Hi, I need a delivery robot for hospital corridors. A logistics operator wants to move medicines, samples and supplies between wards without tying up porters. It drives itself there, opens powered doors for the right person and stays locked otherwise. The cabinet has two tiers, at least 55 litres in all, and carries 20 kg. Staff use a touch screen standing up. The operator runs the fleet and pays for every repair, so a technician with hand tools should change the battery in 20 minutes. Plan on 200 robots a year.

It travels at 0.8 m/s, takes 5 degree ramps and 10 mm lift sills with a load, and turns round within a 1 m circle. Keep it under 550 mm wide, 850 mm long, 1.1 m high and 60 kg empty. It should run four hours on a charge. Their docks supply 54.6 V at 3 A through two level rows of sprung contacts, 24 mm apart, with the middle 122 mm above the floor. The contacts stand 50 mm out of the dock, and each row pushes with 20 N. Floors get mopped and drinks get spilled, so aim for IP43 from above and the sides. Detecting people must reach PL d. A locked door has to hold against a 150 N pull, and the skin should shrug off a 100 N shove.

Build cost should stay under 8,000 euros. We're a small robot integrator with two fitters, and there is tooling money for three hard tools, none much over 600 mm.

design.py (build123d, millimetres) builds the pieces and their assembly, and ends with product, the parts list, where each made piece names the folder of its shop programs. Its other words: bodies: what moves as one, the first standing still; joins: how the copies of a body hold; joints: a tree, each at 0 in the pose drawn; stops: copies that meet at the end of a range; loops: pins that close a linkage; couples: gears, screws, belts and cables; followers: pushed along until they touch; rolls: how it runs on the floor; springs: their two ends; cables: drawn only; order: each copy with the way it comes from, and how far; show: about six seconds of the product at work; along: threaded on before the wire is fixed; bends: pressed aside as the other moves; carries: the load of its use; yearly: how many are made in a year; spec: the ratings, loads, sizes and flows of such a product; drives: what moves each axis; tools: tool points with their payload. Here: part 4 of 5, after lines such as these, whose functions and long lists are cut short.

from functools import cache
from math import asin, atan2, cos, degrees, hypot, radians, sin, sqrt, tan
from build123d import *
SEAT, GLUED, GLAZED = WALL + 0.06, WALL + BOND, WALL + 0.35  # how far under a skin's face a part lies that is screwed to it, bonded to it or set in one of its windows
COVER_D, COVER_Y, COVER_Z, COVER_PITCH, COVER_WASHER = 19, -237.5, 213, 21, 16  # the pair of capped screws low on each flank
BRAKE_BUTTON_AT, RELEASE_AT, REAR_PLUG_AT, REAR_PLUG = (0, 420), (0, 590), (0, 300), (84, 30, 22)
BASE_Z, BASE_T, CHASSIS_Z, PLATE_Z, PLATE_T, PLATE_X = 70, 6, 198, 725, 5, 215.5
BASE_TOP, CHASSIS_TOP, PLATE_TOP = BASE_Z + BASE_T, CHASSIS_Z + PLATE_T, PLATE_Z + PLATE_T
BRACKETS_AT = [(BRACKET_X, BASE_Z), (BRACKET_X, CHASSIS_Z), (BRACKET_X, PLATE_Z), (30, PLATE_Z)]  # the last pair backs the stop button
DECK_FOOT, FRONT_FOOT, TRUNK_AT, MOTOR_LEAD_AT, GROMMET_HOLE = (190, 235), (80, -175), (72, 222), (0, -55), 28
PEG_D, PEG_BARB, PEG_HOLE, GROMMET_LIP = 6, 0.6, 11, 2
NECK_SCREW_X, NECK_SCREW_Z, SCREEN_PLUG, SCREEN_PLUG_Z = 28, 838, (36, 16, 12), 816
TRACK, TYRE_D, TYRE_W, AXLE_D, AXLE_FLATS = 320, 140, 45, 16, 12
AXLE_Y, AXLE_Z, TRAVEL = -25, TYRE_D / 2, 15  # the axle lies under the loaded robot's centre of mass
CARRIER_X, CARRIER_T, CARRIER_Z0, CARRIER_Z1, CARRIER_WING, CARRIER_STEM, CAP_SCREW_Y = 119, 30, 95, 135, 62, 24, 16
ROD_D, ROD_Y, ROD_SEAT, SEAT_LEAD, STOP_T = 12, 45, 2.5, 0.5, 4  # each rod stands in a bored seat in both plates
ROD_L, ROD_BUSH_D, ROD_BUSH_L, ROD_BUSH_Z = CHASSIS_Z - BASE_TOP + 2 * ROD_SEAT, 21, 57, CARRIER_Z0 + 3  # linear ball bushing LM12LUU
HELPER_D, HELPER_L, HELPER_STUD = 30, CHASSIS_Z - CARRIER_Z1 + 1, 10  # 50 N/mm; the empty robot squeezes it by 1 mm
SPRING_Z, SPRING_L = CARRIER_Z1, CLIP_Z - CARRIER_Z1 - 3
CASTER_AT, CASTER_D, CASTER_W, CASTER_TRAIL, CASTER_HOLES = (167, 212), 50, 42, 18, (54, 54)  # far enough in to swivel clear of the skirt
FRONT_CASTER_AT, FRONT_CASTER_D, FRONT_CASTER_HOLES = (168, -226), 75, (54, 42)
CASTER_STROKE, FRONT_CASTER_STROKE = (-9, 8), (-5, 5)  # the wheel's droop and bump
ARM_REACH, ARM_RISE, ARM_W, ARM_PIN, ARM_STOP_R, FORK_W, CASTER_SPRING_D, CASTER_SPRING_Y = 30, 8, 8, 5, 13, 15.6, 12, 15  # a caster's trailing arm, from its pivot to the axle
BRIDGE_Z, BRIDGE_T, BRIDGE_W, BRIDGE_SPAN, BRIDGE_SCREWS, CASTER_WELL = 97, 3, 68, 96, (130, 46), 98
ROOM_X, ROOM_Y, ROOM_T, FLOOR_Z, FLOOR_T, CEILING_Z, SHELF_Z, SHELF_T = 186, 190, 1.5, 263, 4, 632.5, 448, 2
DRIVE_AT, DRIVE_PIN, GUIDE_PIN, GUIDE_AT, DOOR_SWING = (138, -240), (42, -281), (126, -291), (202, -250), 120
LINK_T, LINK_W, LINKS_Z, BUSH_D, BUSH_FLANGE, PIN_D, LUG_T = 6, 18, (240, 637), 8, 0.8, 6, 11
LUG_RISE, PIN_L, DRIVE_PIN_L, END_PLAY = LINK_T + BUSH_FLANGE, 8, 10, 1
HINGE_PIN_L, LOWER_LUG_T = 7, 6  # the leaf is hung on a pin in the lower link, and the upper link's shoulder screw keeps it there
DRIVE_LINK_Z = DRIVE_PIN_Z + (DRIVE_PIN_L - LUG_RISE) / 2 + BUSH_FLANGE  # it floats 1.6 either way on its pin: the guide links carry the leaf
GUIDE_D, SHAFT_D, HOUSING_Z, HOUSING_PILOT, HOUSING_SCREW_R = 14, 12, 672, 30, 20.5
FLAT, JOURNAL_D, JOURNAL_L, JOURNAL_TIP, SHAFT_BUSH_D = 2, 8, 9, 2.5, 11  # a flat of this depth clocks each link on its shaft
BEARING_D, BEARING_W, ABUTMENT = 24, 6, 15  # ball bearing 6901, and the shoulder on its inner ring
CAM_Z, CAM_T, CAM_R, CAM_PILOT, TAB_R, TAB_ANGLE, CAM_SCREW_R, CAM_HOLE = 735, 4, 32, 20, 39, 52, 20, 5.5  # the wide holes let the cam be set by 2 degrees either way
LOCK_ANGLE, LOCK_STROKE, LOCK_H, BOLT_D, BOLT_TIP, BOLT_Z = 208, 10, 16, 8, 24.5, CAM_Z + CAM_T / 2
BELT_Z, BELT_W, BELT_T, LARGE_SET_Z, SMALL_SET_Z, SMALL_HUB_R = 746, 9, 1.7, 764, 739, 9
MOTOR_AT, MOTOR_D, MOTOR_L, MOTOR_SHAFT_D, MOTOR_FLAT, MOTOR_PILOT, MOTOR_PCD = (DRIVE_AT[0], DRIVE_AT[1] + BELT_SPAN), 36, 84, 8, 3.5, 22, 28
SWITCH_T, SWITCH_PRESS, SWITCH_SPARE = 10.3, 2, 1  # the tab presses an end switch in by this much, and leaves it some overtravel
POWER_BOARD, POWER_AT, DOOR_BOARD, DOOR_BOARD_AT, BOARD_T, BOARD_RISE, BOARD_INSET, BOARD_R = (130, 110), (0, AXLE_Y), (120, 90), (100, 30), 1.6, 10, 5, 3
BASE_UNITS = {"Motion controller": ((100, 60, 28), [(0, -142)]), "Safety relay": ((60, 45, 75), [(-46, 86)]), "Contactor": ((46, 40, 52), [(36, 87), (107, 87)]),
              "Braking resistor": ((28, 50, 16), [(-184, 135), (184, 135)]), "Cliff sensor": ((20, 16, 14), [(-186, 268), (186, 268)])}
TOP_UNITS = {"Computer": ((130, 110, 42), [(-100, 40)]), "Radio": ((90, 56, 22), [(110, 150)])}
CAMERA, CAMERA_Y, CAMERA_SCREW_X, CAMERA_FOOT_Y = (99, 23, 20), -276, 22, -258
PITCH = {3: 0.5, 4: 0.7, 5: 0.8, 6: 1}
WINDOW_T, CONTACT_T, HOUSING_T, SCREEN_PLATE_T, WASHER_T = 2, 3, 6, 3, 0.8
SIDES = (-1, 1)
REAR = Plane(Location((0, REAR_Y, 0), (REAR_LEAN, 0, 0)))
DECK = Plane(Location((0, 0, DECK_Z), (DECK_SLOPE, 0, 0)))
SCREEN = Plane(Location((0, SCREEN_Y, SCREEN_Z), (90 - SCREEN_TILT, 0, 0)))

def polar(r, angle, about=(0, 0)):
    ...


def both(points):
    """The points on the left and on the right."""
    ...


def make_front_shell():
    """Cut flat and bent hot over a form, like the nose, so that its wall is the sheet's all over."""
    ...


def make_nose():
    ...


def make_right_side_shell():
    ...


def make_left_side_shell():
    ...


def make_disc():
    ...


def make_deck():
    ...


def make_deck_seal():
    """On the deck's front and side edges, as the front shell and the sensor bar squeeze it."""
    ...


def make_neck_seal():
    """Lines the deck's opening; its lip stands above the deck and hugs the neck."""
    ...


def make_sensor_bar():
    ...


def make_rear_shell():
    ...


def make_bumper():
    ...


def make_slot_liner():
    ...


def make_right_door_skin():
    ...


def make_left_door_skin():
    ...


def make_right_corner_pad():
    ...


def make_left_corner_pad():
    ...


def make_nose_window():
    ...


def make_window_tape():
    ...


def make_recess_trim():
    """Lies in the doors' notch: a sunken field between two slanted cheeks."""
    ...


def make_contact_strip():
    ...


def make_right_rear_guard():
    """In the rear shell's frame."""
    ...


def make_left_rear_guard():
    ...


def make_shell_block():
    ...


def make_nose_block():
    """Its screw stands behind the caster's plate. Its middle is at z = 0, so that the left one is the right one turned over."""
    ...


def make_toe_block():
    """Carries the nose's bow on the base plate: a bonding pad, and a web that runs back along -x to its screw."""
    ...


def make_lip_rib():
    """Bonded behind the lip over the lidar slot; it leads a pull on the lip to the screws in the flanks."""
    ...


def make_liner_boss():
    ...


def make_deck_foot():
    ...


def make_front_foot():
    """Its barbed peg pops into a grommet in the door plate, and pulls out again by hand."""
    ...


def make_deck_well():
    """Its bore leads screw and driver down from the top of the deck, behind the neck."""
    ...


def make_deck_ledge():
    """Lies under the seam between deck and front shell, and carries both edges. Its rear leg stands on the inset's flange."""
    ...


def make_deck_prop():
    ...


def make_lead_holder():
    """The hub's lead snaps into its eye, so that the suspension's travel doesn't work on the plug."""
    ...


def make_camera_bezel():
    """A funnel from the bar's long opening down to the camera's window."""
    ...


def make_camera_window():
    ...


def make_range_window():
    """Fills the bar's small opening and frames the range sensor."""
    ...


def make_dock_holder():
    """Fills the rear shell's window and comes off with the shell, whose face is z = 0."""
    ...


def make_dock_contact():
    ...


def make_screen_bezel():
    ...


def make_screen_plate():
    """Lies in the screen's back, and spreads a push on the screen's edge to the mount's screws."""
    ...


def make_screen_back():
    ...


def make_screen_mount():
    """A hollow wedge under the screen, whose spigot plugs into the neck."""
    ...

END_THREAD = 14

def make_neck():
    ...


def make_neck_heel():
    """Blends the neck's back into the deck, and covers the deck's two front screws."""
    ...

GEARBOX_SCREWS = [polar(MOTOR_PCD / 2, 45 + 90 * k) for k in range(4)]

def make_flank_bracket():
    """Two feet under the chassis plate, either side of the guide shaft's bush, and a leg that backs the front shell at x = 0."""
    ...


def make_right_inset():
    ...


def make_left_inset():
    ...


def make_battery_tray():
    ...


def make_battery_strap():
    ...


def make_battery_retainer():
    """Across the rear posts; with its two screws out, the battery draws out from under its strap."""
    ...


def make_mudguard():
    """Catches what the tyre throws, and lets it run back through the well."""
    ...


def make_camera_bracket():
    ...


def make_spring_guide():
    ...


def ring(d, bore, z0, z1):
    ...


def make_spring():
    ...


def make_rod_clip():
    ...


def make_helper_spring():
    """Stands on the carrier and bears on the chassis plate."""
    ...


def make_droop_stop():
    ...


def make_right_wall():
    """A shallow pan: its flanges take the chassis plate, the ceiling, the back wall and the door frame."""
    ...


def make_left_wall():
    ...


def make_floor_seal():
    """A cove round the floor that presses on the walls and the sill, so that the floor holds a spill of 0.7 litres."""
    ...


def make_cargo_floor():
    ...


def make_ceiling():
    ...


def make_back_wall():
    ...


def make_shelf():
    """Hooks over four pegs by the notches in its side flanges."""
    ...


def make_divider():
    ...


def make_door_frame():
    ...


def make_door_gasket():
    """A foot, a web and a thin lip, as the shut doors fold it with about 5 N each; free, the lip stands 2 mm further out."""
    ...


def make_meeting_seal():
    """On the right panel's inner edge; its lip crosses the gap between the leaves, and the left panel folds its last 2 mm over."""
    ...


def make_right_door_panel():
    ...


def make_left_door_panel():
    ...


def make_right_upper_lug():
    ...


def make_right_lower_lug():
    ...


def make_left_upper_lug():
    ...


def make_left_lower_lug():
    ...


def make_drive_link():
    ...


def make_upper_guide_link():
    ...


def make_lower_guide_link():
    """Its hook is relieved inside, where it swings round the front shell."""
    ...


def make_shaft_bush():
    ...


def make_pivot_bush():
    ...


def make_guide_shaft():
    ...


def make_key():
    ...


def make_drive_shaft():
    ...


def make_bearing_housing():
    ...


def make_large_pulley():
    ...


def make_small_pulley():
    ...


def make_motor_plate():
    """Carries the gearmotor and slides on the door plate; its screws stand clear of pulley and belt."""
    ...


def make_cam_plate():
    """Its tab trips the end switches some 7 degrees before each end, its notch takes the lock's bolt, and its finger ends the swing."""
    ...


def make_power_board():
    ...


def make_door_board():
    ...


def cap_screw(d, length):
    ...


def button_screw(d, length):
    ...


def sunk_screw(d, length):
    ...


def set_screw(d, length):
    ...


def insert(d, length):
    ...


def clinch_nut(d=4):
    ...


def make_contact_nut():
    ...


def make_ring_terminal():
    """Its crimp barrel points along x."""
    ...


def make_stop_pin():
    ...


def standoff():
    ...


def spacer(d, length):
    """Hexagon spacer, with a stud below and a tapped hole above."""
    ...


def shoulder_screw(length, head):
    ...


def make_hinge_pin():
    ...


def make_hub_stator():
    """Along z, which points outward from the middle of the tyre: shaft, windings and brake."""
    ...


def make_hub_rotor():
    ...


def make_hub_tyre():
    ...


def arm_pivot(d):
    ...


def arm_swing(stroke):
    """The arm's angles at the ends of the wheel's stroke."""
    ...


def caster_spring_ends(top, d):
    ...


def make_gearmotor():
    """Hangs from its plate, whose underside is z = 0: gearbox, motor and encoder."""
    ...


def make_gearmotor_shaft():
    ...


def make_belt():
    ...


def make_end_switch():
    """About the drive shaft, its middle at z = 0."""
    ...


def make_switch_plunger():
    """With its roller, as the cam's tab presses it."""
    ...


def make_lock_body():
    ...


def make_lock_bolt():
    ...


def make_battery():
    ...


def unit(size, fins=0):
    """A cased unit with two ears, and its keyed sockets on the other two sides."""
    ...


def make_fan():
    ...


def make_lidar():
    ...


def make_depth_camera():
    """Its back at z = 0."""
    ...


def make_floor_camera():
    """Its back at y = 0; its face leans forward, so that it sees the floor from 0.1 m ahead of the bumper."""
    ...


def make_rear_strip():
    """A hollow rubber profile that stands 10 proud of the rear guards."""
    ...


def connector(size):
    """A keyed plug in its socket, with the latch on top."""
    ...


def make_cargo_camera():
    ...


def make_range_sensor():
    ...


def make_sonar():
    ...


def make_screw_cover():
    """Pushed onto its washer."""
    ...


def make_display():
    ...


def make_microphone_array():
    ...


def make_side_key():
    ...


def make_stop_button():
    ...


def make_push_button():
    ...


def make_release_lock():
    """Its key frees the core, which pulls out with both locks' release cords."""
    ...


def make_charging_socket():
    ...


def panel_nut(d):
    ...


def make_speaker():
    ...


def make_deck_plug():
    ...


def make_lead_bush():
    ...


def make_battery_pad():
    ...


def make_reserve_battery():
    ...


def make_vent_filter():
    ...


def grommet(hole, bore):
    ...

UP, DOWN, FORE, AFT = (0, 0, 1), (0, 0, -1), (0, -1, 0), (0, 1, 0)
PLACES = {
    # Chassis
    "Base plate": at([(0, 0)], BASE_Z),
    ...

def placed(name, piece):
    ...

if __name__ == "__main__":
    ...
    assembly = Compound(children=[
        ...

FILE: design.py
        *placed("Spring guide", make_spring_guide()),  # Spring guide
        *placed("Spring", make_spring()),  # Spring
        *placed("Rod clip", make_rod_clip()),  # Rod clip
        *placed("Helper spring", make_helper_spring()),  # Helper spring
        *placed("Droop stop", make_droop_stop()),  # Droop stop
        *placed("Hub stator", make_hub_stator()),  # Hub stator
        *placed("Hub rotor", make_hub_rotor()),  # Hub rotor
        *placed("Hub tyre", make_hub_tyre()),  # Hub tyre
        *placed("Mudguard", make_mudguard()),  # Mudguard
        *placed("Mudguard screw", cap_screw(4, 8)),  # Mudguard screw
        *placed("Battery tray", make_battery_tray()),  # Battery tray
        *placed("Battery", make_battery()),  # Battery
        *placed("Battery strap", make_battery_strap()),  # Battery strap
        *placed("Battery pad", make_battery_pad()),  # Battery pad
        *placed("Strap screw", cap_screw(5, 8)),  # Strap screw
        *placed("Battery retainer", make_battery_retainer()),  # Battery retainer
        *placed("Retainer screw", cap_screw(4, 12)),  # Retainer screw
        *placed("Board spacer", spacer(3, BOARD_RISE)),  # Board spacer
        *placed("Power board", make_power_board()),  # Power board
        *placed("Board screw", cap_screw(3, 6)),  # Board screw
        *placed("Lead holder", make_lead_holder()),  # Lead holder
        *placed("Holder insert", insert(4, 6)),  # Holder insert
        *placed("Holder screw", cap_screw(4, 12)),  # Holder screw
        *placed("Motion controller", unit(BASE_UNITS["Motion controller"][0])),  # Motion controller
        *placed("Safety relay", unit(BASE_UNITS["Safety relay"][0])),  # Safety relay
        *placed("Contactor", unit(BASE_UNITS["Contactor"][0])),  # Contactor
        *placed("Braking resistor", unit(BASE_UNITS["Braking resistor"][0], 3)),  # Braking resistor
        *placed("Cliff sensor", unit(BASE_UNITS["Cliff sensor"][0])),  # Cliff sensor
        *placed("Floor camera", make_floor_camera()),  # Floor camera
        *placed("Base unit screw", cap_screw(4, 8)),  # Base unit screw
        *placed("Lidar", make_lidar()),  # Lidar
        *placed("Lidar screw", cap_screw(4, 8)),  # Lidar screw
        *placed("Dock holder", make_dock_holder()),  # Dock holder
        *placed("Dock contact", make_dock_contact()),  # Dock contact
        *placed("Contact screw", sunk_screw(3, 16)),  # Contact screw
        *placed("Contact nut", make_contact_nut()),  # Contact nut

        *placed("Ring terminal", make_ring_terminal()),  # Ring terminal
        *placed("Grommet", grommet(GROMMET_HOLE, GROMMET_HOLE - 6)),  # Grommet
        *placed("Lead bush", make_lead_bush()),  # Lead bush
        *placed("Left wall", make_left_wall()),  # Left wall
        *placed("Right wall", make_right_wall()),  # Right wall
        *placed("Wall nut", clinch_nut()),  # Wall nut
        *placed("Shelf peg", standoff()),  # Shelf peg
        *placed("Wall screw", cap_screw(4, 10)),  # Wall screw
        *placed("Floor spacer", spacer(4, FLOOR_Z - CHASSIS_TOP)),  # Floor spacer
        *placed("Cargo floor", make_cargo_floor()),  # Cargo floor
        *placed("Floor screw", sunk_screw(4, 12)),  # Floor screw
        *placed("Floor seal", make_floor_seal()),  # Floor seal
        *placed("Divider", make_divider()),  # Divider
        *placed("Shelf", make_shelf()),  # Shelf
        *placed("Back wall", make_back_wall()),  # Back wall
        *placed("Back screw", button_screw(4, 6)),  # Back screw
        *placed("Cargo camera", make_cargo_camera()),  # Cargo camera
        *placed("Ceiling", make_ceiling()),  # Ceiling
        *placed("Ceiling screw", button_screw(4, 6)),  # Ceiling screw
        *placed("Door frame", make_door_frame()),  # Door frame
        *placed("Door gasket", make_door_gasket()),  # Door gasket
        *placed("Recess trim", make_recess_trim()),  # Recess trim
        *placed("Left door skin", make_left_door_skin()),  # Left door skin
        *placed("Right door skin", make_right_door_skin()),  # Right door skin
        *placed("Left door panel", make_left_door_panel()),  # Left door panel
        *placed("Right door panel", make_right_door_panel()),  # Right door panel
        *placed("Meeting seal", make_meeting_seal()),  # Meeting seal
        *placed("Left upper lug", make_left_upper_lug()),  # Left upper lug
        *placed("Right upper lug", make_right_upper_lug()),  # Right upper lug
        *placed("Left lower lug", make_left_lower_lug()),  # Left lower lug
        *placed("Right lower lug", make_right_lower_lug()),  # Right lower lug
        *placed("Lug insert", insert(5, 7)),  # Lug insert
        *placed("Pivot bush", make_pivot_bush()),  # Pivot bush
        *placed("Shaft bush", make_shaft_bush()),  # Shaft bush
        *placed("Hinge pin", make_hinge_pin()),  # Hinge pin
        *placed("Shoulder screw", shoulder_screw(PIN_L, 4.5)),  # Shoulder screw
        *placed("Drive pin", shoulder_screw(DRIVE_PIN_L, 3)),  # Drive pin
        *placed("Guide shaft", make_guide_shaft()),  # Guide shaft
        *placed("Lower guide link", make_lower_guide_link()),  # Lower guide link
        *placed("Upper guide link", make_upper_guide_link()),  # Upper guide link
        *placed("Drive link", make_drive_link()),  # Drive link
        *placed("Drive shaft", make_drive_shaft()),  # Drive shaft
        *placed("Bearing housing", make_bearing_housing()),  # Bearing housing
        *placed("Housing screw", button_screw(4, 10)),  # Housing screw
        *placed("Outer ring", ring(BEARING_D, 15.9, 0, BEARING_W)),  # Outer ring
        *placed("Inner ring", ring(15.8, SHAFT_D, 0, BEARING_W)),  # Inner ring
        *placed("Key", make_key()),  # Key
        *placed("Large pulley", make_large_pulley()),  # Large pulley
        *placed("Cam plate", make_cam_plate()),  # Cam plate
        *placed("Cam washer", ring(9, 4.3, 0, WASHER_T)),  # Cam washer
        *placed("Cam screw", cap_screw(4, 25)),  # Cam screw
        *placed("Large set screw", set_screw(4, 5)),  # Large set screw
        *placed("Gearmotor", make_gearmotor()),  # Gearmotor
        *placed("Gearmotor shaft", make_gearmotor_shaft()),  # Gearmotor shaft
        *placed("Motor plate", make_motor_plate()),  # Motor plate
        *placed("Gearbox screw", cap_screw(3, 8)),  # Gearbox screw
        *placed("Motor washer", ring(9, 4.3, 0, WASHER_T)),  # Motor washer
        *placed("Motor screw", cap_screw(4, 10)),  # Motor screw
        *placed("Small pulley", make_small_pulley()),  # Small pulley
        *placed("Small set screw", set_screw(4, 5)),  # Small set screw
        *placed("Belt", make_belt()),  # Belt
        *placed("End switch", make_end_switch()),  # End switch
        *placed("Switch plunger", make_switch_plunger()),  # Switch plunger
        *placed("Switch screw", button_screw(3, 16)),  # Switch screw
        *placed("Lock body", make_lock_body()),  # Lock body
        *placed("Lock bolt", make_lock_bolt()),  # Lock bolt
        *placed("Lock screw", cap_screw(3, 6)),  # Lock screw
        *placed("Stop pin", make_stop_pin()),  # Stop pin
        *placed("Door board", make_door_board()),  # Door board
        *placed("Computer", unit(TOP_UNITS["Computer"][0], 12)),  # Computer
        *placed("Radio", unit(TOP_UNITS["Radio"][0])),  # Radio
        *placed("Top unit screw", cap_screw(4, 8)),  # Top unit screw
        *placed("Fan", make_fan()),  # Fan
        *placed("Fan screw", cap_screw(4, 20)),  # Fan screw
        *placed("Camera bracket", make_camera_bracket()),  # Camera bracket
        *placed("Depth camera", make_depth_camera()),  # Depth camera
        *placed("Camera screw", cap_screw(3, 6)),  # Camera screw
        *placed("Neck", make_neck()),  # Neck
        *placed("Neck screw", cap_screw(5, 16)),  # Neck screw
        *placed("Screen plug", connector(SCREEN_PLUG)),  # Screen plug
        *placed("Screen bezel", make_screen_bezel()),  # Screen bezel
        *placed("Screen back", make_screen_back()),  # Screen back
        *placed("Screen mount", make_screen_mount()),  # Screen mount
        *placed("Mount insert", insert(3, 5)),  # Mount insert
        *placed("Screen plate", make_screen_plate()),  # Screen plate
        *placed("Mount screw", button_screw(3, 10)),  # Mount screw
        *placed("Display", make_display()),  # Display
        *placed("Microphone array", make_microphone_array()),  # Microphone array
        *placed("Side key", make_side_key()),  # Side key
        *placed("Bezel insert", insert(3, 5)),  # Bezel insert
        *placed("Bezel screw", cap_screw(3, 8)),  # Bezel screw
        *placed("Spigot insert", insert(4, 6)),  # Spigot insert
        *placed("Neck heel", make_neck_heel()),  # Neck heel
        *placed("Spigot screw", button_screw(4, 12)),  # Spigot screw
        *placed("Left inset", make_left_inset()),  # Left inset
        *placed("Right inset", make_right_inset()),  # Right inset
        *placed("Disc standoff", standoff()),  # Disc standoff
        *placed("Inset top screw", button_screw(4, 6)),  # Inset top screw
        *placed("Inset side screw", button_screw(4, 10)),  # Inset side screw
        *placed("Left side shell", make_left_side_shell()),  # Left side shell
        *placed("Right side shell", make_right_side_shell()),  # Right side shell
        *placed("Disc", make_disc()),  # Disc
        *placed("Disc screw", button_screw(4, 8)),  # Disc screw
        *placed("Slot liner", make_slot_liner()),  # Slot liner
        *placed("Liner boss", make_liner_boss()),  # Liner boss
        *placed("Liner insert", insert(4, 6)),  # Liner insert
        *placed("Liner screw", cap_screw(4, 12)),  # Liner screw
        *placed("Nose", make_nose()),  # Nose
        *placed("Window tape", make_window_tape()),  # Window tape
        *placed("Nose window", make_nose_window()),  # Nose window
        *placed("Left corner pad", make_left_corner_pad()),  # Left corner pad
        *placed("Right corner pad", make_right_corner_pad()),  # Right corner pad
        *placed("Nose block", make_nose_block()),  # Nose block
        *placed("Toe block", make_toe_block()),  # Toe block
        *placed("Nose insert", insert(4, 6)),  # Nose insert
        *placed("Nose screw", button_screw(4, 12)),  # Nose screw
        *placed("Bumper", make_bumper()),  # Bumper
        *placed("Contact strip", make_contact_strip()),  # Contact strip
        *placed("Bumper screw", button_screw(4, 8)),  # Bumper screw
        *placed("Toe screw", button_screw(4, 16)),  # Toe screw
        *placed("Front shell", make_front_shell()),  # Front shell
        *placed("Shell block", make_shell_block()),  # Shell block
        *placed("Lip rib", make_lip_rib()),  # Lip rib
        *placed("Shell screw", cap_screw(4, 12)),  # Shell screw
        *placed("Flank bracket", make_flank_bracket()),  # Flank bracket
        *placed("Flank nut", clinch_nut()),  # Flank nut
        *placed("Flank bracket screw", button_screw(4, 8)),  # Flank bracket screw
        *placed("Cover washer", ring(COVER_WASHER, 4.3, 0, WASHER_T)),  # Cover washer
        *placed("Flank screw", button_screw(4, 10)),  # Flank screw
        *placed("Screw cover", make_screw_cover()),  # Screw cover
        *placed("Sonar", make_sonar()),  # Sonar
        *placed("Sensor bar", make_sensor_bar()),  # Sensor bar
        *placed("Camera bezel", make_camera_bezel()),  # Camera bezel
        *placed("Camera window", make_camera_window()),  # Camera window
        *placed("Range window", make_range_window()),  # Range window
        *placed("Range sensor", make_range_sensor()),  # Range sensor
        *placed("Deck", make_deck()),  # Deck
        *placed("Deck foot", make_deck_foot()),  # Deck foot
        *placed("Deck insert", insert(4, 6)),  # Deck insert
        *placed("Deck screw", cap_screw(4, 10)),  # Deck screw
        *placed("Deck prop", make_deck_prop()),  # Deck prop
        *placed("Front foot", make_front_foot()),  # Front foot
        *placed("Foot grommet", grommet(PEG_HOLE, PEG_D)),  # Foot grommet
        *placed("Deck well", make_deck_well()),  # Deck well
        *placed("Deck plug", make_deck_plug()),  # Deck plug
        *placed("Deck ledge", make_deck_ledge()),  # Deck ledge
        *placed("Ledge screw", cap_screw(4, 10)),  # Ledge screw
        *placed("Deck seal", make_deck_seal()),  # Deck seal
        *placed("Neck seal", make_neck_seal()),  # Neck seal
        *placed("Push button", make_push_button()),  # Push button
        *placed("Main switch", make_push_button()),  # Main switch
        *placed("Panel nut", panel_nut(19)),  # Panel nut
        *placed("Rear shell", make_rear_shell()),  # Rear shell
        *placed("Left rear guard", make_left_rear_guard()),  # Left rear guard
        *placed("Right rear guard", make_right_rear_guard()),  # Right rear guard
        *placed("Rear screw", button_screw(4, 8)),  # Rear screw
        *placed("Guard screw", button_screw(4, 16)),  # Guard screw
        *placed("Stop button", make_stop_button()),  # Stop button
        *placed("Stop nut", panel_nut(22)),  # Stop nut
        *placed("Charging socket", make_charging_socket()),  # Charging socket
        *placed("Vent filter", make_vent_filter()),  # Vent filter
        *placed("Speaker", make_speaker()),  # Speaker
        *placed("Brake button", make_push_button()),  # Brake button
        *placed("Release lock", make_release_lock()),  # Release lock
        *placed("Rear sonar", make_sonar()),  # Rear sonar
        *placed("Dock receiver", make_sonar()),  # Dock receiver
        *placed("Rear strip", make_rear_strip()),  # Rear strip
        *placed("Rear plug", connector(REAR_PLUG)),  # Rear plug
        *placed("Reserve battery", make_reserve_battery()),  # Reserve battery
    ])


# ---------------------------------------------------------------- The product
GREY, MID, SLATE, DARK, LIGHT = "#8c8e93 paint", "#74767b paint", "#4c4e53 paint", "#2a2a2e paint", "#d8dadc paint"
BLACK, WHITE, RUBBER, BARE, ZINC = "#151517 plastic", "white plastic", "black rubber", "aluminium", "zinc steel"
ABS, NYLON, ACETAL, STEEL, STAINLESS = "ABS", "PA12", "acetal (POM)", "steel DC01", "stainless steel 304"
BAR, SHEET, PROFILE = "aluminium 6061-T6", "aluminium 5052-H32", "aluminium 6063-T6"
SIDE_NAMES = ("left", "right")
HUB = "hub servo motor 48 V 8.5 N m IP65 with driver, encoder and spring-applied brake 24 V 11.5 W 5 N m, 140 mm tyre"
GEARMOTOR = "DC gear motor 36 mm 24 V 60 rpm 0.5 N m, planetary, with encoder, for 120 N of side load"
LOCK = "solenoid bolt lock 24 V 5 W, 10 mm stroke, spring-extended, holds 1000 N, with bolt contact and release cord"
CASTER = "sprung twin-wheel swivel caster 50 mm with damped trailing arm, 5 N/mm, 17 mm stroke, 47 N at 70 mm high"
FRONT_CASTER = "sprung twin-wheel swivel caster 75 mm with soft treads and damped trailing arm, 10 N/mm, 10 mm stroke, 55 N at 97 mm high"


def made(material, finish):
    return {"material": material, "finish": finish}


def bought(name, **more):
    return {"bought": name, **more}


def thread(male, d, start, end, pitch=None):
    return {"male": male, "d": d, "pitch": pitch or PITCH[d], "from": list(start), "to": list(end)}


def tapped(d, spots, start, end):
    return [thread(False, d, (*spot, start), (*spot, end)) for spot in spots]


def spacer_threads(d, length):
    return [thread(True, d, (0, 0, 0), (0, 0, -5)), *tapped(d, [(0, 0)], length, length - 2.5 * d)]


PIECES = {
    "Base plate": made(BAR, BARE),
    "Caster plate": bought(CASTER, finish=ZINC, grams=140),
    "Caster fork": bought(CASTER, finish=BLACK, grams=100),
    "Caster arm": bought(CASTER, finish=BLACK, grams=35),
    "Caster spring": bought(CASTER, finish="blackened steel", grams=5),
    "Caster wheel": bought(CASTER, finish=RUBBER, grams=90),
    "Front caster plate": bought(FRONT_CASTER, finish=ZINC, grams=120),
    "Front caster fork": bought(FRONT_CASTER, finish=BLACK, grams=130),
    "Front caster arm": bought(FRONT_CASTER, finish=BLACK, grams=35),
    "Front caster spring": bought(FRONT_CASTER, finish="blackened steel", grams=9),
    "Front caster wheel": bought(FRONT_CASTER, finish=RUBBER, grams=160),
    "Caster screw": bought("ISO4762 M5x8"),
    "Caster bridge": made(STEEL, ZINC),
    "Bridge nut": bought("CLINCH M5"),
    "Bridge screw": bought("ISO4762 M5x8"),
    "Post": made(BAR, BARE),
    "Guide rod": bought("linear shaft 12 g6 x 127, ends tapped M5, one ring groove", finish="chrome", material="hardened shaft steel", grams=108, threads=tapped(5, [(0, 0)], 0, END_THREAD) + tapped(5, [(0, 0)], ROD_L, ROD_L - END_THREAD)),
    "Base screw": bought("ISO4762 M5x16"),
    "Chassis plate": made(BAR, "black paint"),
    "Chassis screw": bought("ISO4762 M5x16"),
    "Rod screw": bought("ISO4762 M5x12"),
    "Upright": made(PROFILE, BARE),
    "Lower upright screw": bought("ISO4762 M5x16"),
    "Door plate": made(BAR, BARE),
    "Upper upright screw": bought("ISO4762 M5x16"),
    "Rear bracket": made(STEEL, ZINC),
    "Bracket nut": bought("CLINCH M4"),
    "Bracket screw": bought("ISO4762 M4x8"),
    "Carrier": made(BAR, BARE),
    "Axle cap": made(BAR, BARE),
    "Cap screw": bought("ISO4762 M6x30"),
    "Rod bush": bought("linear ball bushing LM12LUU 12 x 21 x 57, sealed", finish="steel", grams=80),
    "Spring guide": made(ACETAL, WHITE),
    "Spring": made("spring steel", "blackened steel"),
    "Rod clip": bought("DIN6799 10"),
    "Helper spring": bought("cellular polyurethane buffer 30 x 64, 50 N/mm, on a steel plate with stud M6 x 10", finish="#d9c48a plastic", material="foam", grams=36, threads=[thread(True, 6, (0, 0, 0), (0, 0, -HELPER_STUD))]),
    "Droop stop": made("rubber NR", RUBBER),
    "Hub stator": bought(HUB, finish="steel", grams=1940),
    "Hub rotor": bought(HUB, finish=BARE, grams=1290),
    "Hub tyre": bought(HUB, finish=RUBBER, material="TPU", grams=290),
    "Mudguard": made(SHEET, BARE),
    "Mudguard screw": bought("ISO4762 M4x8"),
    "Battery tray": made(STEEL, ZINC),
    "Battery": bought("lithium battery pack 48 V 12 Ah, IP66, with protection board, thermistor and 30 A fuse", finish="#24486e plastic", grams=4200),
    "Battery strap": made(STEEL, ZINC),
    "Battery pad": bought("self-adhesive foam pad 46 x 30 x 3", finish=RUBBER, material="foam", grams=1),
    "Strap screw": bought("ISO4762 M5x8"),
    "Battery retainer": made(SHEET, BARE),
    "Retainer screw": bought("ISO4762 M4x12"),
    "Board spacer": bought("hexagon spacer M3 x 10, male and female", finish="brass", material="brass C360", threads=spacer_threads(3, BOARD_RISE)),
    "Power board": made("FR4", "green plastic"),
    "Board screw": bought("ISO4762 M3x6"),
    "Lead holder": made(NYLON, BLACK),
    "Holder insert": bought("INSERT M4x6"),
    "Holder screw": bought("ISO4762 M4x12"),
    "Motion controller": bought("motion controller 12 V 5 W with inertial unit, CAN, RS485 and Ethernet", finish=DARK, grams=220),
    "Safety relay": bought("configurable two-channel safety relay 24 V 3 W with stop, edge, OSSD and feedback inputs, and four contacts 6 A with set delays", finish="yellow plastic", grams=220),
    "Contactor": bought("DC contactor 48 V 50 A with mirror contact, coil 24 V 3 W", finish=BLACK, grams=190),
    "Braking resistor": bought("braking resistor 10 ohm 50 W, aluminium cased", finish="brass", grams=45),
    "Cliff sensor": bought("infrared cliff sensor 12 V 0.2 W", finish=BLACK, grams=8),
    "Floor camera": bought("stereo depth module 12 V 1.5 W, RS485, in a 20 degree wedge housing", finish=BLACK, grams=30),
    "Base unit screw": bought("ISO4762 M4x8"),
    "Lidar": bought("safety laser scanner 24 V 3 W, 270 degrees, PL d, 70 ms, with two OSSD outputs and Ethernet", finish=BLACK, grams=250),
    "Lidar screw": bought("ISO4762 M4x8"),
    "Dock holder": made(NYLON, BLACK),
    "Dock contact": made("copper", "nickel"),
    "Contact screw": bought("ISO10642 M3x16", finish="brass"),
    "Contact nut": bought("ISO4032 M3", finish="brass"),
    "Ring terminal": bought("crimp ring terminal M3, 1.5 mm2", finish="nickel", material="copper", grams=1),
    "Grommet": bought("grommet for a 28 mm hole", finish=RUBBER, material="rubber EPDM", grams=4),
    "Lead bush": bought("cable bush for a 10 mm hole", finish=RUBBER, material="rubber EPDM", grams=1),
    "Left wall": made(SHEET, LIGHT),
    "Right wall": made(SHEET, LIGHT),
    "Wall nut": bought("CLINCH M4"),
    "Shelf peg": bought("STANDOFF M4x8"),
    "Wall screw": bought("ISO4762 M4x10"),
    "Floor spacer": bought("hexagon spacer M4 x 60, male and female", finish=ZINC, material="free-cutting steel 11SMnPb30", threads=spacer_threads(4, FLOOR_Z - CHASSIS_TOP)),
    "Cargo floor": made(SHEET, LIGHT),
    "Floor screw": bought("ISO10642 M4x12"),
    "Floor seal": bought("self-adhesive EPDM cove lip seal 6 x 4", finish="#d8dadc plastic", material="rubber EPDM", grams=34),
    "Divider": made(ABS, WHITE),
    "Shelf": made(SHEET, LIGHT),
    "Back wall": made(SHEET, LIGHT),
    "Back screw": bought("ISO7380 M4x6"),
    "Cargo camera": bought("camera module 5 V 1 W in a 30 degree wedge housing", finish=BLACK, grams=18),
    "Ceiling": made(SHEET, LIGHT),
    "Ceiling screw": bought("ISO7380 M4x6"),
    "Door frame": made(ABS, BLACK),
    "Door gasket": bought("self-adhesive EPDM lip seal 7.5 x 5", finish=RUBBER, material="rubber EPDM", grams=24),
    "Recess trim": made(NYLON, SLATE),
    "Left door skin": made(ABS, MID),
    "Right door skin": made(ABS, MID),
    "Left door panel": made(ABS, "#5a5c60 plastic"),
    "Right door panel": made(ABS, "#5a5c60 plastic"),
    "Meeting seal": bought("self-adhesive EPDM lip seal 3 x 8", finish=RUBBER, material="rubber EPDM", grams=3),
    "Left upper lug": made(NYLON, BLACK),
    "Right upper lug": made(NYLON, BLACK),
    "Left lower lug": made(NYLON, BLACK),
    "Right lower lug": made(NYLON, BLACK),
    "Lug insert": bought("INSERT M5x7"),
    "Pivot bush": made("phosphor bronze", "bronze"),
    "Shaft bush": made("phosphor bronze", "bronze"),
    "Hinge pin": bought("locating pin 6 x 7 with hexagon socket, M5 x 6", finish="stainless steel", material=STAINLESS, threads=[thread(True, 5, (0, 0, 0), (0, 0, -LINK_T))]),
    "Shoulder screw": bought("shoulder screw 6 x 8, M5 x 6", finish="stainless steel", material=STAINLESS, threads=[thread(True, 5, (0, 0, 0), (0, 0, -LINK_T))]),
    "Drive pin": bought("low-head shoulder screw 6 x 10, M5 x 6", finish="stainless steel", material=STAINLESS, threads=[thread(True, 5, (0, 0, 0), (0, 0, -LINK_T))]),
    "Guide shaft": made(STAINLESS, "stainless steel"),
    "Lower guide link": made(STAINLESS, "stainless steel"),
    "Upper guide link": made(STAINLESS, "stainless steel"),
    "Drive link": made(STAINLESS, "stainless steel"),
    "Drive shaft": made(STAINLESS, "stainless steel"),
    "Bearing housing": made(BAR, BARE),
    "Housing screw": bought("ISO7380 M4x10"),
    "Outer ring": bought("BEARING 6901"),
    "Inner ring": bought("BEARING 6901"),
    "Key": bought("parallel key DIN 6885 A 4 x 4 x 20", finish="steel", material="steel C45"),
    "Large pulley": made(BAR, BARE),
    "Cam plate": made(STAINLESS, "stainless steel"),
    "Cam washer": bought("ISO7089 M4"),
    "Cam screw": bought("ISO4762 M4x25"),
    "Large set screw": bought("ISO4026 M4x5"),
    "Gearmotor": bought(GEARMOTOR, finish=ZINC, grams=310, threads=tapped(3, GEARBOX_SCREWS, 0, -7)),
    "Gearmotor shaft": bought(GEARMOTOR, finish="steel", grams=16),
    "Motor plate": made(SHEET, BARE),
    "Gearbox screw": bought("ISO4762 M3x8"),
    "Motor washer": bought("ISO7089 M4"),
    "Motor screw": bought("ISO4762 M4x10"),
    "Small pulley": bought("flanged timing pulley HTD 16-5M-9, bore 8", finish=BARE, material=BAR, threads=[thread(False, 4, (0, -SMALL_HUB_R, SMALL_SET_Z - PLATE_TOP), (0, -MOTOR_FLAT, SMALL_SET_Z - PLATE_TOP))]),
    "Small set screw": bought("ISO4026 M4x5"),
    "Belt": bought("toothed belt HTD 350-5M-9", finish=RUBBER, material="rubber CR", grams=11),
    "End switch": bought("microswitch with roller plunger 24 V 5 A", finish=BLACK, grams=7),
    "Switch plunger": bought("microswitch with roller plunger 24 V 5 A", finish="steel", grams=1),
    "Switch screw": bought("ISO7380 M3x16"),
    "Lock body": bought(LOCK, finish=ZINC, grams=60),
    "Lock bolt": bought(LOCK, finish="steel", grams=6),
    "Lock screw": bought("ISO4762 M3x6"),
    "Stop pin": bought("urethane-covered stop pin 10 x 11, M5", finish=BLACK, grams=4, threads=[thread(True, 5, (0, 0, 0), (0, 0, -PLATE_T))]),
    "Door board": made("FR4", "green plastic"),
    "Computer": bought("embedded computer 12 V 25 W with audio amplifier and heat sink", finish=DARK, grams=750),
    "Radio": bought("Wi-Fi, cellular and sub-gigahertz router 12 V 4 W", finish=DARK, grams=150),
    "Top unit screw": bought("ISO4762 M4x8"),
    "Fan": bought("fan 60 x 15, 12 V 1.5 W", finish=BLACK, grams=35),
    "Fan screw": bought("ISO4762 M4x20"),
    "Camera bracket": made(STEEL, ZINC),
    "Depth camera": bought("depth camera 5 V 2 W", finish=BLACK, grams=70, threads=tapped(3, both([(CAMERA_SCREW_X, 0)]), 0, 6)),
    "Camera screw": bought("ISO4762 M3x6"),
    "Neck": made(PROFILE, "#26272a paint"),
    "Neck screw": bought("ISO4762 M5x16"),
    "Screen plug": bought("keyed display connector 12 V 2 A on a self-adhesive base", finish=BLACK, grams=8),
    "Screen bezel": made(ABS, GREY),
    "Screen back": made(ABS, MID),
    "Screen mount": made(NYLON, MID),
    "Mount insert": bought("INSERT M3x5"),
    "Screen plate": made(SHEET, BARE),
    "Mount screw": bought("ISO7380 M3x10"),
    "Display": bought("10.1-inch touch display 12 V 6 W", finish="#08080a plastic", grams=420),
    "Microphone array": bought("microphone array 5 V 0.2 W", finish=BLACK, grams=14),
    "Side key": bought("sealed key switch 5 V", finish=DARK, grams=2),
    "Bezel insert": bought("INSERT M3x5"),
    "Bezel screw": bought("ISO4762 M3x8"),
    "Spigot insert": bought("INSERT M4x6"),
    "Neck heel": made(NYLON, SLATE),
    "Spigot screw": bought("ISO7380 M4x12", finish="blackened steel"),
    "Left inset": made(SHEET, DARK),
    "Right inset": made(SHEET, DARK),
    "Disc standoff": bought("STANDOFF M4x8"),
    "Inset top screw": bought("ISO7380 M4x6"),
    "Inset side screw": bought("ISO7380 M4x10"),
    "Left side shell": made(ABS, GREY),
    "Right side shell": made(ABS, GREY),
    "Disc": made(ABS, BLACK),
    "Disc screw": bought("ISO7380 M4x8", finish="blackened steel"),
    "Slot liner": made(ABS, BLACK),
    "Liner boss": made(NYLON, BLACK),
    "Liner insert": bought("INSERT M4x6"),
    "Liner screw": bought("ISO4762 M4x12"),
    "Nose": made(ABS, GREY),
    "Window tape": bought("double-sided acrylic foam tape 1.1 mm, die-cut", finish=BLACK, material="foam", grams=2),
    "Nose window": made("acrylic", "#101012 plastic"),
    "Left corner pad": made(NYLON, SLATE),
    "Right corner pad": made(NYLON, SLATE),
    "Nose block": made(NYLON, BLACK),
    "Toe block": made(NYLON, BLACK),
    "Nose insert": bought("INSERT M4x6"),
    "Nose screw": bought("ISO7380 M4x12"),
    "Bumper": made(ABS, "#3c3d41 plastic"),
    "Contact strip": bought("pressure-sensitive safety edge 15 x 7, switching within 1.5 mm", finish=RUBBER, material="rubber EPDM", grams=60),
    "Bumper screw": bought("ISO7380 M4x8"),
    "Toe screw": bought("ISO7380 M4x16"),
    "Front shell": made(ABS, GREY),
    "Shell block": made(NYLON, BLACK),
    "Lip rib": made(ABS, BLACK),
    "Shell screw": bought("ISO4762 M4x12"),
    "Flank bracket": made(STEEL, ZINC),
    "Flank nut": bought("CLINCH M4"),
    "Flank bracket screw": bought("ISO7380 M4x8"),
    "Cover washer": bought("washer 16 x 4.3 x 0.8 for a screw cover", finish=ZINC, material=STEEL, grams=1),
    "Flank screw": bought("ISO7380 M4x10"),
    "Screw cover": bought("push-on screw cover 19 mm", finish="#8c8e93 plastic", material="LDPE", grams=1),
    "Sonar": bought("ultrasonic sensor 12 V 0.2 W, RS485", finish=GREY, grams=6),
    "Sensor bar": made(ABS, MID),
    "Camera bezel": made(NYLON, "#b4b6ba paint"),
    "Camera window": made("acrylic", "#08080a plastic"),
    "Range window": made(NYLON, SLATE),
    "Range sensor": bought("time-of-flight range sensor 5 V 0.5 W with 3.3 V pulse output", finish="#4a4c50 plastic", grams=6),
    "Deck": made(ABS, GREY),
    "Deck foot": made(NYLON, BLACK),
    "Deck insert": bought("INSERT M4x6"),
    "Deck screw": bought("ISO4762 M4x10"),
    "Deck prop": made(NYLON, BLACK),
    "Front foot": made(NYLON, BLACK),
    "Foot grommet": bought("grommet for an 11 mm hole, bore 6", finish=RUBBER, material="rubber EPDM", grams=1),
    "Deck well": made(NYLON, BLACK),
    "Deck plug": bought("blanking plug 9 mm", finish=RUBBER, material="silicone", grams=1),
    "Deck ledge": made(NYLON, BLACK),
    "Ledge screw": bought("ISO4762 M4x10"),
    "Deck seal": bought("self-adhesive closed-cell foam tape 3 x 0.8", finish="#74767b plastic", material="foam", grams=1),
    "Neck seal": bought("self-adhesive EPDM lip seal 3 x 5.5", finish=RUBBER, material="rubber EPDM", grams=3),
    "Push button": bought("sealed push button 19 mm, 24 V 1 A", finish=BLACK, grams=16, threads=[thread(True, 19, (0, 0, 0), (0, 0, -12), 1)]),
    "Main switch": bought("sealed latching push switch 19 mm, 48 V 5 A", finish=BLACK, grams=18, threads=[thread(True, 19, (0, 0, 0), (0, 0, -12), 1)]),
    "Panel nut": bought("panel nut M19 x 1", finish="nickel", grams=4, threads=[thread(False, 19, (0, 0, -SEAT), (0, 0, -SEAT - 3), 1)]),
    "Rear shell": made(ABS, GREY),
    "Left rear guard": made(NYLON, "#2c2d30 paint"),
    "Right rear guard": made(NYLON, "#2c2d30 paint"),
    "Rear screw": bought("ISO7380 M4x8"),
    "Guard screw": bought("ISO7380 M4x16", finish="blackened steel"),
    "Stop button": bought("latching emergency stop button 22 mm, two NC contacts 24 V in a plug-in block", finish="red plastic", grams=45, threads=[thread(True, 22, (0, 0, 0), (0, 0, -12), 1.5)]),
    "Stop nut": bought("panel nut M22 x 1.5", finish=BLACK, grams=3, threads=[thread(False, 22, (0, 0, -SEAT), (0, 0, -SEAT - 3), 1.5)]),
    "Charging socket": bought("keyed charging socket 19 mm, 60 V 5 A", finish="nickel", grams=18, threads=[thread(True, 19, (0, 0, 0), (0, 0, -12), 1)]),
    "Vent filter": bought("self-adhesive air filter mat 64 x 75 x 3", finish=BLACK, material="foam", grams=1),
    "Speaker": bought("loudspeaker 76 mm 4 ohm 3 W", finish=BLACK, grams=90),
    "Brake button": bought("sealed push button 19 mm, 24 V 2 A", finish=BLACK, grams=16, threads=[thread(True, 19, (0, 0, 0), (0, 0, -12), 1)]),
    "Release lock": bought("keyed emergency release cylinder 19 mm for two pull cords", finish="nickel", grams=45, threads=[thread(True, 19, (0, 0, 0), (0, 0, -12), 1)]),
    "Rear sonar": bought("wide-beam ultrasonic sensor 12 V 0.2 W, RS485", finish=GREY, grams=6),
    "Dock receiver": bought("infrared docking sensor 12 V 0.1 W, RS485", finish=BLACK, grams=6),
    "Rear strip": bought("pressure-sensitive safety edge 24 x 34", finish=RUBBER, material="rubber EPDM", grams=110),
    "Rear plug": bought("keyed 24-way connector 60 V 9 A on a self-adhesive base", finish=WHITE, grams=40),
    "Reserve battery": bought("lithium reserve battery 24 V 1 Ah, not rechargeable, for 1.5 A, with fuse, clipped to a self-adhesive base", finish=BLACK, grams=170),
}


def every(*names):
    return [f"{name}-{k + 1}" for name in names for k in range(len(PLACES[name]))]


def of(side, *names):
    """The copies on one side: 0 is the left."""
    return [copy for name in names for copy in every(name)[side::2]]


def handed(side, *names):
    return [f"{SIDE_NAMES[side].capitalize()} {name}-1" for name in names]


def paired(first, second, how):
    """Joins copy to copy, or all of the first to the one second."""
    return [[a, b, how] for a, b in zip(first, second * len(first) if len(second) == 1 else second)]


def put(copies, way=UP, travel=40, **more):
    return {"put": every(copies) if isinstance(copies, str) else copies, **(more or {"from": list(way), "travel": travel})}


def group(name, steps, way=UP, travel=40, **more):
    """Built aside, then put in."""
    return [{"group": name, "steps": steps}, put(["@" + name], way, travel, **more)]


def out(side):
    return SIDES[side], 0, 0


def spot(side, point, z):
    return [SIDES[side] * point[0], point[1], z]


BUSHES, BRACKETS = every("Pivot bush"), every("Rear bracket")
BODIES, JOINTS, STOPS, LOOPS, COUPLES, FOLLOWERS, DRIVES, SPRINGS = {"frame": ["Base plate-1"]}, [], [], [], [], [], [], []
# Of the press joins, the inserts are heat-set, the nuts and standoffs are clinched, and the bearings' inner rings are a light push fit
# Glue is structural acrylic between plastics, an elastic adhesive between ABS and aluminium, and their own tape on seals, pads and filters
# Blocks, feet, lugs and the lugs' bushes are bonded in jigs that hold their holes to the skin's tooled face; the ball bushings sit in retaining compound
# Screws in metal threads go in with medium thread locker
JOINS = [
    *paired(every("Bracket nut"), BRACKETS, "press"), ["Floor seal-1", "Cargo floor-1", "glue"], ["Screen plug-1", "Neck-1", "glue"],
    *paired(every("Grommet"), ["Chassis plate-1"] * 2 + ["Door plate-1"] * 3, "snap"), *paired(every("Deck plug"), ["Deck-1"], "press"),
    *paired(every("Foot grommet"), ["Door plate-1"], "snap"), *paired(every("Front foot"), every("Foot grommet"), "snap"),
    *paired(every("Shaft bush"), ["Chassis plate-1"] * 2 + ["Door plate-1"] * 2, "press"), ["Recess trim-1", "Door frame-1", "glue"],
    *paired(every("Cargo camera"), ["Back wall-1"], "glue"), *paired(every("Shelf peg"), ["Shelf-1"], "rests"), ["Door gasket-1", "Door frame-1", "glue"],
    *paired(every("Display", "Microphone array"), ["Screen bezel-1"], "glue"), *paired(every("Side key", "Screen plate"), ["Screen back-1"], "glue"),
    ["Meeting seal-1", "Right door panel-1", "glue"], *paired(every("Battery pad"), ["Battery strap-1"] * 2 + ["Battery retainer-1"] * 2, "glue"), *paired(every("Holder insert"), every("Lead holder"), "press"),
    *paired(every("Bezel insert"), ["Screen bezel-1"], "press"), *paired(every("Spigot insert", "Mount insert"), ["Screen mount-1"], "press"),
    *paired(every("Liner boss"), ["Slot liner-1"], "glue"), *paired(every("Liner insert"), every("Liner boss"), "press"),
    *paired(every("Window tape", "Left corner pad", "Right corner pad", "Nose block", "Toe block"), ["Nose-1"], "glue"), ["Nose window-1", "Window tape-1", "glue"],
    *paired(every("Nose insert"), every("Nose block", "Toe block"), "press"), *paired(every("Flank nut"), every("Flank bracket") * 2, "press"), *paired(every("Screw cover"), every("Cover washer"), "press"),
    ["Contact strip-1", "Bumper-1", "glue"], *paired(every("Shell block", "Lip rib", "Sonar", "Sensor bar"), ["Front shell-1"], "glue"),
    *paired(every("Camera bezel", "Range window"), ["Sensor bar-1"], "glue"), ["Camera window-1", "Camera bezel-1", "glue"], *paired(every("Range sensor"), every("Range window"), "glue"),
    *paired(every("Deck foot", "Deck prop", "Front foot", "Deck well", "Deck seal", "Neck seal"), ["Deck-1"], "glue"), *paired(every("Deck insert"), every("Deck foot"), "press"),
    *paired(every("Speaker", "Vent filter", "Dock holder", "Rear sonar", "Dock receiver", "Rear strip", "Rear plug", "Reserve battery"), ["Rear shell-1"], "glue"),
    *paired(every("Droop stop"), every("Guide rod"), "press"), ["Lead bush-1", "Base plate-1", "press"],
]

for k, name in enumerate(SIDE_NAMES):
    carrier, wheel, door, leaf, guide, motor, lock = (f"{name} {part}" for part in ("suspension", "wheel", "door", "leaf", "guide", "door motor", "lock"))
    skin, panel, upper, lower, wall, inset, shell = handed(k, "door skin", "door panel", "upper lug", "lower lug", "wall", "inset", "side shell")
    opening, way = [0, 0, SIDES[k]], polar(1, LOCK_ANGLE)
    BODIES |= {carrier: of(k, "Carrier", "Axle cap", "Cap screw", "Rod bush", "Helper spring", "Hub stator"), wheel: of(k, "Hub rotor", "Hub tyre"),
               door: [*of(k, "Drive link", "Drive shaft", "Inner ring", "Key", "Large pulley", "Cam plate", "Cam washer", "Cam screw", "Large set screw"), BUSHES[4 + k]],
               leaf: [skin, panel, upper, lower, *of(k, "Lug insert"), BUSHES[k], BUSHES[2 + k], *of(k, "Drive pin"), *every("Meeting seal") * k],
               guide: of(k, "Guide shaft", "Lower guide link", "Upper guide link", "Hinge pin", "Shoulder screw"),
               motor: of(k, "Gearmotor shaft", "Small pulley", "Small set screw"), lock: of(k, "Lock bolt")}
    JOINTS += [
        {"name": carrier, "type": "slide", "on": "frame", "moves": carrier, "at": spot(k, (CARRIER_X, AXLE_Y), CARRIER_Z0), "axis": UP, "range": [-TRAVEL, TRAVEL]},  # the lower half is for dips in the floor
        {"name": wheel, "type": "hinge", "on": carrier, "moves": wheel, "at": spot(k, (TRACK / 2, AXLE_Y), AXLE_Z), "axis": [1, 0, 0]},
        {"name": lock, "type": "slide", "on": "frame", "moves": lock, "at": spot(k, polar(50, LOCK_ANGLE, DRIVE_AT), BOLT_Z), "axis": spot(k, way, 0), "range": [0, LOCK_STROKE]},
        {"name": door, "type": "hinge", "on": "frame", "moves": door, "at": spot(k, DRIVE_AT, HOUSING_Z), "axis": opening, "range": [0, DOOR_SWING], "after": {lock: LOCK_STROKE}},
        {"name": leaf, "type": "hinge", "on": door, "moves": leaf, "at": spot(k, DRIVE_PIN, DRIVE_LINK_Z), "axis": opening},
        {"name": guide, "type": "hinge", "on": "frame", "moves": guide, "at": spot(k, GUIDE_AT, PLATE_Z), "axis": opening},
        {"name": motor, "type": "hinge", "on": "frame", "moves": motor, "at": spot(k, MOTOR_AT, PLATE_Z), "axis": opening},
    ]
    LOOPS.append({"between": [leaf, guide], "at": spot(k, GUIDE_PIN, LINKS_Z[1] + LUG_RISE), "axis": opening})
    COUPLES.append({"follows": motor, "drive": door, "between": of(k, "Small pulley", "Large pulley"), "belt": of(k, "Belt")[0]})
    STOPS += [{"joint": carrier, "at": -TRAVEL, "between": [*of(k, "Carrier"), of(k, "Droop stop")[0]]}, {"joint": carrier, "at": TRAVEL, "between": [of(k, "Rod bush")[0], of(k, "Spring guide")[0]]},
              {"joint": lock, "at": 0, "between": of(k, "Lock bolt", "Cam plate")}, {"joint": lock, "at": LOCK_STROKE, "between": of(k, "Lock bolt", "Lock body")},
              {"joint": door, "at": DOOR_SWING, "between": of(k, "Cam plate", "Stop pin")}]
    for end, angle, pressed, case, plunger in zip(("shut", "open"), (TAB_ANGLE, TAB_ANGLE + DOOR_SWING), (SWITCH_PRESS, 0), of(k, "End switch"), of(k, "Switch plunger")):
        switch, ends = f"{name} {end} switch", [-pressed, SWITCH_PRESS + SWITCH_SPARE - pressed]
        BODIES[switch] = [plunger]
        JOINTS.append({"name": switch, "type": "slide", "on": "frame", "moves": switch, "at": spot(k, polar(50, angle, DRIVE_AT), PLATE_TOP + SWITCH_T / 2), "axis": spot(k, polar(1, angle), 0), "range": ends})
        FOLLOWERS.append({"joint": switch, "between": [plunger, *of(k, "Cam plate")], "toward": -1})
        STOPS += [{"joint": switch, "at": limit, "between": [plunger, case]} for limit in ends]
    DRIVES += [{"joint": wheel, "by": of(k, "Hub stator", "Hub rotor"), "rated": 8.5, "peak": 25.5, "speed": 1920, "brake": True},  # without power the brakes hold 143 N; loaded on 5 degrees it pulls 63 N
               {"joint": door, "by": of(k, "Gearmotor", "Gearmotor shaft"), "rated": 1.2, "peak": 1.5, "speed": 140},  # the peak is the bridge's current limit; a stall, read by the encoder, reverses the door
               {"joint": lock, "by": of(k, "Lock body", "Lock bolt"), "rated": 5, "peak": 8, "speed": 50}]
    SPRINGS += [{"copy": copy, "from": [carrier, spot(k, (CARRIER_X, y), SPRING_Z)], "to": ["frame", spot(k, (CARRIER_X, y), SPRING_Z + SPRING_L)]} for copy, y in zip(of(k, "Spring"), (AXLE_Y - ROD_Y, AXLE_Y + ROD_Y))]
    JOINS += [*paired(of(k, "Rod bush"), of(k, "Carrier"), "glue"), *paired(of(k, "Bridge nut"), of(k, "Caster bridge"), "press"),
              *paired(of(k, "Wall nut", "Shelf peg"), [wall], "press"), ["Door frame-1", wall, "glue"],
              [panel, skin, "glue"], [upper, panel, "glue"], [lower, panel, "glue"], [*of(k, "Lug insert"), upper, "press"], [BUSHES[k], lower, "glue"], [BUSHES[2 + k], upper, "glue"],
              [BUSHES[4 + k], *of(k, "Drive link"), "press"], *paired(of(k, "Outer ring"), of(k, "Bearing housing"), "press"), *paired(of(k, "Inner ring"), of(k, "Drive shaft"), "press"),
              *paired(of(k, "Lower guide link", "Upper guide link"), of(k, "Guide shaft"), "weld"), [*of(k, "Drive link", "Drive shaft"), "weld"],  # TIG, in a jig that lines the upper link's hole up with the lower link's pin
              *paired(of(k, "Disc standoff"), [inset], "press"), [shell, inset, "glue"]]
CASTERS = [of(side, *(f"{kind} {part}" for part in ("plate", "fork", "arm", "spring", "wheel"))) for kind in ("Front caster", "Caster") for side in (0, 1)]
for k, (x, y, top, d, stroke) in enumerate(both([(*FRONT_CASTER_AT, BRIDGE_Z, FRONT_CASTER_D, FRONT_CASTER_STROKE), (*CASTER_AT, BASE_Z, CASTER_D, CASTER_STROKE)]), 1):
    _, fork, lever, coil, tread = CASTERS[k - 1]
    swivel, arm, caster = (f"{part} {k}" for part in ("swivel", "caster arm", "caster"))
    (pivot_y, pivot_z), (low, high) = arm_pivot(d), caster_spring_ends(top, d)
    BODIES |= {swivel: [fork, coil], arm: [lever], caster: [tread]}
    JOINTS += [{"name": swivel, "type": "hinge", "on": "frame", "moves": swivel, "at": [x, y, top - 9], "axis": UP},
               {"name": arm, "type": "hinge", "on": swivel, "moves": arm, "at": [x, y + pivot_y, pivot_z], "axis": [1, 0, 0], "range": arm_swing(stroke)},
               {"name": caster, "type": "hinge", "on": arm, "moves": caster, "at": [x, y + CASTER_TRAIL, d / 2], "axis": [1, 0, 0]}]
    STOPS += [{"joint": arm, "at": limit, "between": [lever, fork]} for limit in arm_swing(stroke)]
    SPRINGS.append({"copy": coil, "from": [arm, [x, y + CASTER_SPRING_Y, low]], "to": [swivel, [x, y + CASTER_SPRING_Y, high]]})


def brackets(z):
    """The rear brackets under the plate at this height."""
    copies = [k for k, (_, under) in enumerate(both(BRACKETS_AT)) if under == z]
    steps = [s for k in copies for s in group(f"bracket {k + 1}", [put([BRACKETS[k]]), put([f"Bracket nut-{k + 1}"], tuple(-REAR.y_dir), 10)], DOWN)]
    return [*steps, put(every("Bracket screw")[2 * copies[0]:2 * copies[-1] + 2], DOWN)]


def board_on(row, name):
    return [put(every("Board spacer")[4 * row:4 * row + 4]), put(name), put(every("Board screw")[4 * row:4 * row + 4])]


def each_side(steps):
    return [step for k in (0, 1) for step in steps(k)]


def drive_unit(k):
    return group(f"{SIDE_NAMES[k]} drive unit", [put(of(k, "Carrier")), put(of(k, "Rod bush"), UP, 60), put(of(k, "Hub stator", "Hub rotor", "Hub tyre"), DOWN, 150),
                                                put(of(k, "Axle cap"), DOWN, 70), put(of(k, "Cap screw"), DOWN, 90), put(of(k, "Helper spring"))], UP, 210)


def room_wall(k):
    nuts, inward = of(k, "Wall nut"), out(1 - k)
    return group(f"{SIDE_NAMES[k]} wall", [put(handed(k, "wall")), put(nuts[:2], UP, 10), put(nuts[2:4], DOWN, 10), put(nuts[4:], FORE, 10), put(of(k, "Shelf peg"), out(k), 40)], inward, 60)


def guide_crank(k):
    steps = [put(of(k, "Guide shaft")), put(of(k, "Lower guide link"), DOWN, 60), put(of(k, "Hinge pin")), put(of(k, "Upper guide link"), UP, 100)]
    return group(f"{SIDE_NAMES[k]} guide crank", steps, path=[[0, 0, JOURNAL_L + 0.5], [SIDES[k] * 13, 0, 0], [0, -220, 0]])


def door_leaf(k):
    steps = [put(handed(k, "door skin")), put(handed(k, "door panel"), AFT, 70), put(handed(k, "upper lug", "lower lug"), AFT, 70), put(of(k, "Lug insert"), UP, 10), put([BUSHES[k], BUSHES[2 + k]], DOWN, 10)]
    return group(f"{SIDE_NAMES[k]} door leaf", steps + [put("Meeting seal", out(0), 20)] * k, path=[[0, 0, HINGE_PIN_L + 0.3], [0, -110, 0]])


def door_drive(k):
    (low_outer, high_outer), (low_inner, high_inner) = of(k, "Outer ring"), of(k, "Inner ring")
    motor = [put(of(k, "Motor plate")), put(of(k, "Gearmotor", "Gearmotor shaft"), DOWN), put(of(k, "Gearbox screw")), put(of(k, "Small pulley")), put(of(k, "Small set screw"), FORE, 20)]
    return [*group(f"{SIDE_NAMES[k]} gearmotor", motor, UP, 95), put(of(k, "Stop pin")),
            *group(f"{SIDE_NAMES[k]} housing", [put(of(k, "Bearing housing")), put([low_outer, low_inner], DOWN, 15), put([high_outer, high_inner], UP, 15)], DOWN, 60), put(of(k, "Housing screw")),
            *group(f"{SIDE_NAMES[k]} drive crank", [put(of(k, "Drive shaft")), put(of(k, "Drive link"), DOWN, 15), put([BUSHES[4 + k]], DOWN, 10)], DOWN, 115), put(of(k, "Key"), FORE, 10),
            *group(f"{SIDE_NAMES[k]} pulley", [put(of(k, "Large pulley")), put(of(k, "Cam plate"), DOWN, 15), put(of(k, "Cam washer")), put(of(k, "Cam screw"))], UP, 45), put(of(k, "Large set screw"), FORE),
            put(of(k, "Belt"), in_place="wound"),  # it is endless, and is laid on with the motor slid in
            put(of(k, "Motor washer")), put(of(k, "Motor screw")),  # tightened with the belt tensioned
            put(of(k, "Lock body", "Lock bolt"), path=[spot(k, polar(10, LOCK_ANGLE), 0), [0, 0, 50]]), put(of(k, "Lock screw")),
            *(put(list(pair)) for pair in zip(of(k, "End switch"), of(k, "Switch plunger"))), put(of(k, "Switch screw"))]


def flank_skins(k):
    return [*group(f"{SIDE_NAMES[k]} inset", [put(handed(k, "inset")), put(of(k, "Disc standoff"), out(1 - k), 15)], out(k)), put(of(k, "Inset top screw")), put(of(k, "Inset side screw"), out(k)),
            put(handed(k, "side shell"), out(k)), put(of(k, "Disc"), out(k)), put(of(k, "Disc screw"), out(k))]


BACKWARD, INWARD, SCREEN_FRONT, SCREEN_BACK = tuple(REAR.y_dir), tuple(-REAR.y_dir), tuple(SCREEN.z_dir), tuple(-SCREEN.z_dir)
ORDER = [
    put("Base plate"), put("Lead bush", UP, 15), *each_side(lambda k: group(f"{SIDE_NAMES[k]} bridge", [put(of(k, "Caster bridge")), put(of(k, "Bridge nut"), UP, 10)])), put("Bridge screw"),
    *(put(parts, DOWN, 110) for parts in CASTERS), put("Caster screw", DOWN, 110),
    put(every("Post", "Guide rod")), put(every("Base screw") + every("Rod screw")[:4], DOWN, 90), put("Droop stop", UP, 130), *each_side(drive_unit), put("Spring", UP, 70), put("Spring guide", UP, 70),
    put("Rod clip", out(0), 25), *brackets(BASE_Z),  # each guide is thumbed down 11 mm for its clip; the base lies on a stand, its wheels hanging
    put(every("Mudguard", "Battery tray"), UP, 130), *group("strap", [put("Battery strap"), put(every("Battery pad")[:2], DOWN, 90)], UP, 130),
    put(every("Mudguard screw", "Strap screw"), UP, 130), *board_on(0, "Power board"),
    *each_side(lambda k: group(f"{SIDE_NAMES[k]} lead holder", [put(of(k, "Lead holder")), put(of(k, "Holder insert"), DOWN, 15)], UP, 130)), put("Holder screw", DOWN, 80),
    put(every(*BASE_UNITS, "Lidar", "Floor camera"), UP, 130), put(every("Base unit screw", "Lidar screw"), UP, 130),
    *group("slot liner", [put("Slot liner"), put("Liner boss", DOWN), put("Liner insert", DOWN, 15)], UP, 130), put("Liner screw", DOWN, 80),
    *group("cabinet", [put("Chassis plate"), put(every("Shaft bush")[:2] + every("Grommet")[:2], UP, 15), *brackets(CHASSIS_Z),
                       *each_side(lambda k: group(f"{SIDE_NAMES[k]} flank bracket", [put(of(k, "Flank bracket")), put(of(k, "Flank nut"), out(1 - k), 10)], DOWN)), put("Flank bracket screw", DOWN),
                       put("Upright"), put("Lower upright screw", DOWN), *each_side(room_wall), put("Wall screw", DOWN), put("Floor spacer")], UP, 60),
    *each_side(lambda k: [put(of(k, "Chassis screw")[:2], path=[[0, 0, 20], [SIDES[k] * 40, 0, 0]])]), put(every("Chassis screw")[4:] + every("Rod screw")[4:], UP, 30),
    *group("floor", [put("Cargo floor"), put("Floor seal")], path=[[0, 0, 10], [0, -540, 0]]), put("Floor screw"), put("Divider", UP, 470), put("Shelf", UP, 310),
    put("Ceiling", UP, 100), put("Ceiling screw", UP, 100),
    *each_side(guide_crank), *group("door frame", [put("Door frame"), put("Door gasket", FORE, 70)], FORE, 90), *each_side(door_leaf),
    put("Shoulder screw", path=[[0, 0, 19], [0, 20, 0], [0, 0, 70]]), put("Recess trim", FORE),
    *group("back wall", [put("Back wall"), put("Cargo camera", AFT)], out(1), 440), put("Back screw", AFT, 110),
    *group("top bay", [put("Door plate"), put(every("Shaft bush")[2:], DOWN, 15), put(every("Grommet")[2:] + every("Foot grommet"), UP, 15), *brackets(PLATE_Z), *each_side(door_drive), put("Neck"), put("Neck screw", DOWN, 80), put("Screen plug", UP, 50),
                       *board_on(1, "Door board"), put(every(*TOP_UNITS, "Fan"), UP, 130), put(every("Top unit screw")[:4] + every("Fan screw"), UP, 130)], UP, 90),
    put("Upper upright screw"), put("Drive pin", UP, 110),
    *group("camera", [put("Camera bracket"), put("Depth camera", FORE), put("Camera screw", AFT)], UP, 130), put(every("Top unit screw")[4:], UP, 130), *each_side(flank_skins),
    put("Deck ledge"), put("Ledge screw", UP, 80),
    *group("nose", [put("Nose"), put(every("Left corner pad", "Right corner pad"), FORE, 130), put("Window tape", AFT, 210), put("Nose window", AFT, 210), put("Nose block", UP, 60), put("Toe block", AFT, 60), put("Nose insert", DOWN, 60)], FORE, 200), put("Nose screw", DOWN, 80),
    *group("bumper", [put("Bumper"), put("Contact strip", FORE, 80)], DOWN, 80), put(every("Bumper screw", "Toe screw"), DOWN, 80),
    *group("front shell", [
        put("Front shell"),
        *group("sensor bar", [put("Sensor bar"), *group("bezel", [put("Camera bezel"), put("Camera window", AFT, 20)], AFT, 130), put("Range window", AFT, 130),
                              *(put([copy], tuple(-place.z_axis.direction), 30) for copy, place in zip(every("Range sensor"), PLACES["Range sensor"]))], AFT, 300),
        put(every("Shell block", "Lip rib"), AFT, 190), *each_side(lambda k: [put(of(k, "Sonar"), out(k), 20)])], FORE, 350), put("Shell screw", UP, 70),
    *each_side(lambda k: [put(of(k, name), out(k), 20) for name in ("Cover washer", "Flank screw", "Screw cover")]),
    *group("deck", [put("Deck"), put(every("Deck foot", "Deck prop", "Front foot", "Deck well"), DOWN, 60), put("Deck insert", DOWN, 15), put([*every("Push button", "Deck seal", "Neck seal"), "Stop button-2"], tuple(DECK.z_dir)),
                    put(["Panel nut-1", "Stop nut-2"], tuple(-DECK.z_dir), 80)], UP, 130),
    put(every("Deck screw")[:2], DOWN, 30), put(every("Deck screw")[2:], UP, 80), put("Deck plug", tuple(DECK.z_dir)),
    put("Battery", AFT, 200), *group("retainer", [put("Battery retainer"), put(every("Battery pad")[2:], FORE)], AFT), put("Retainer screw", AFT),
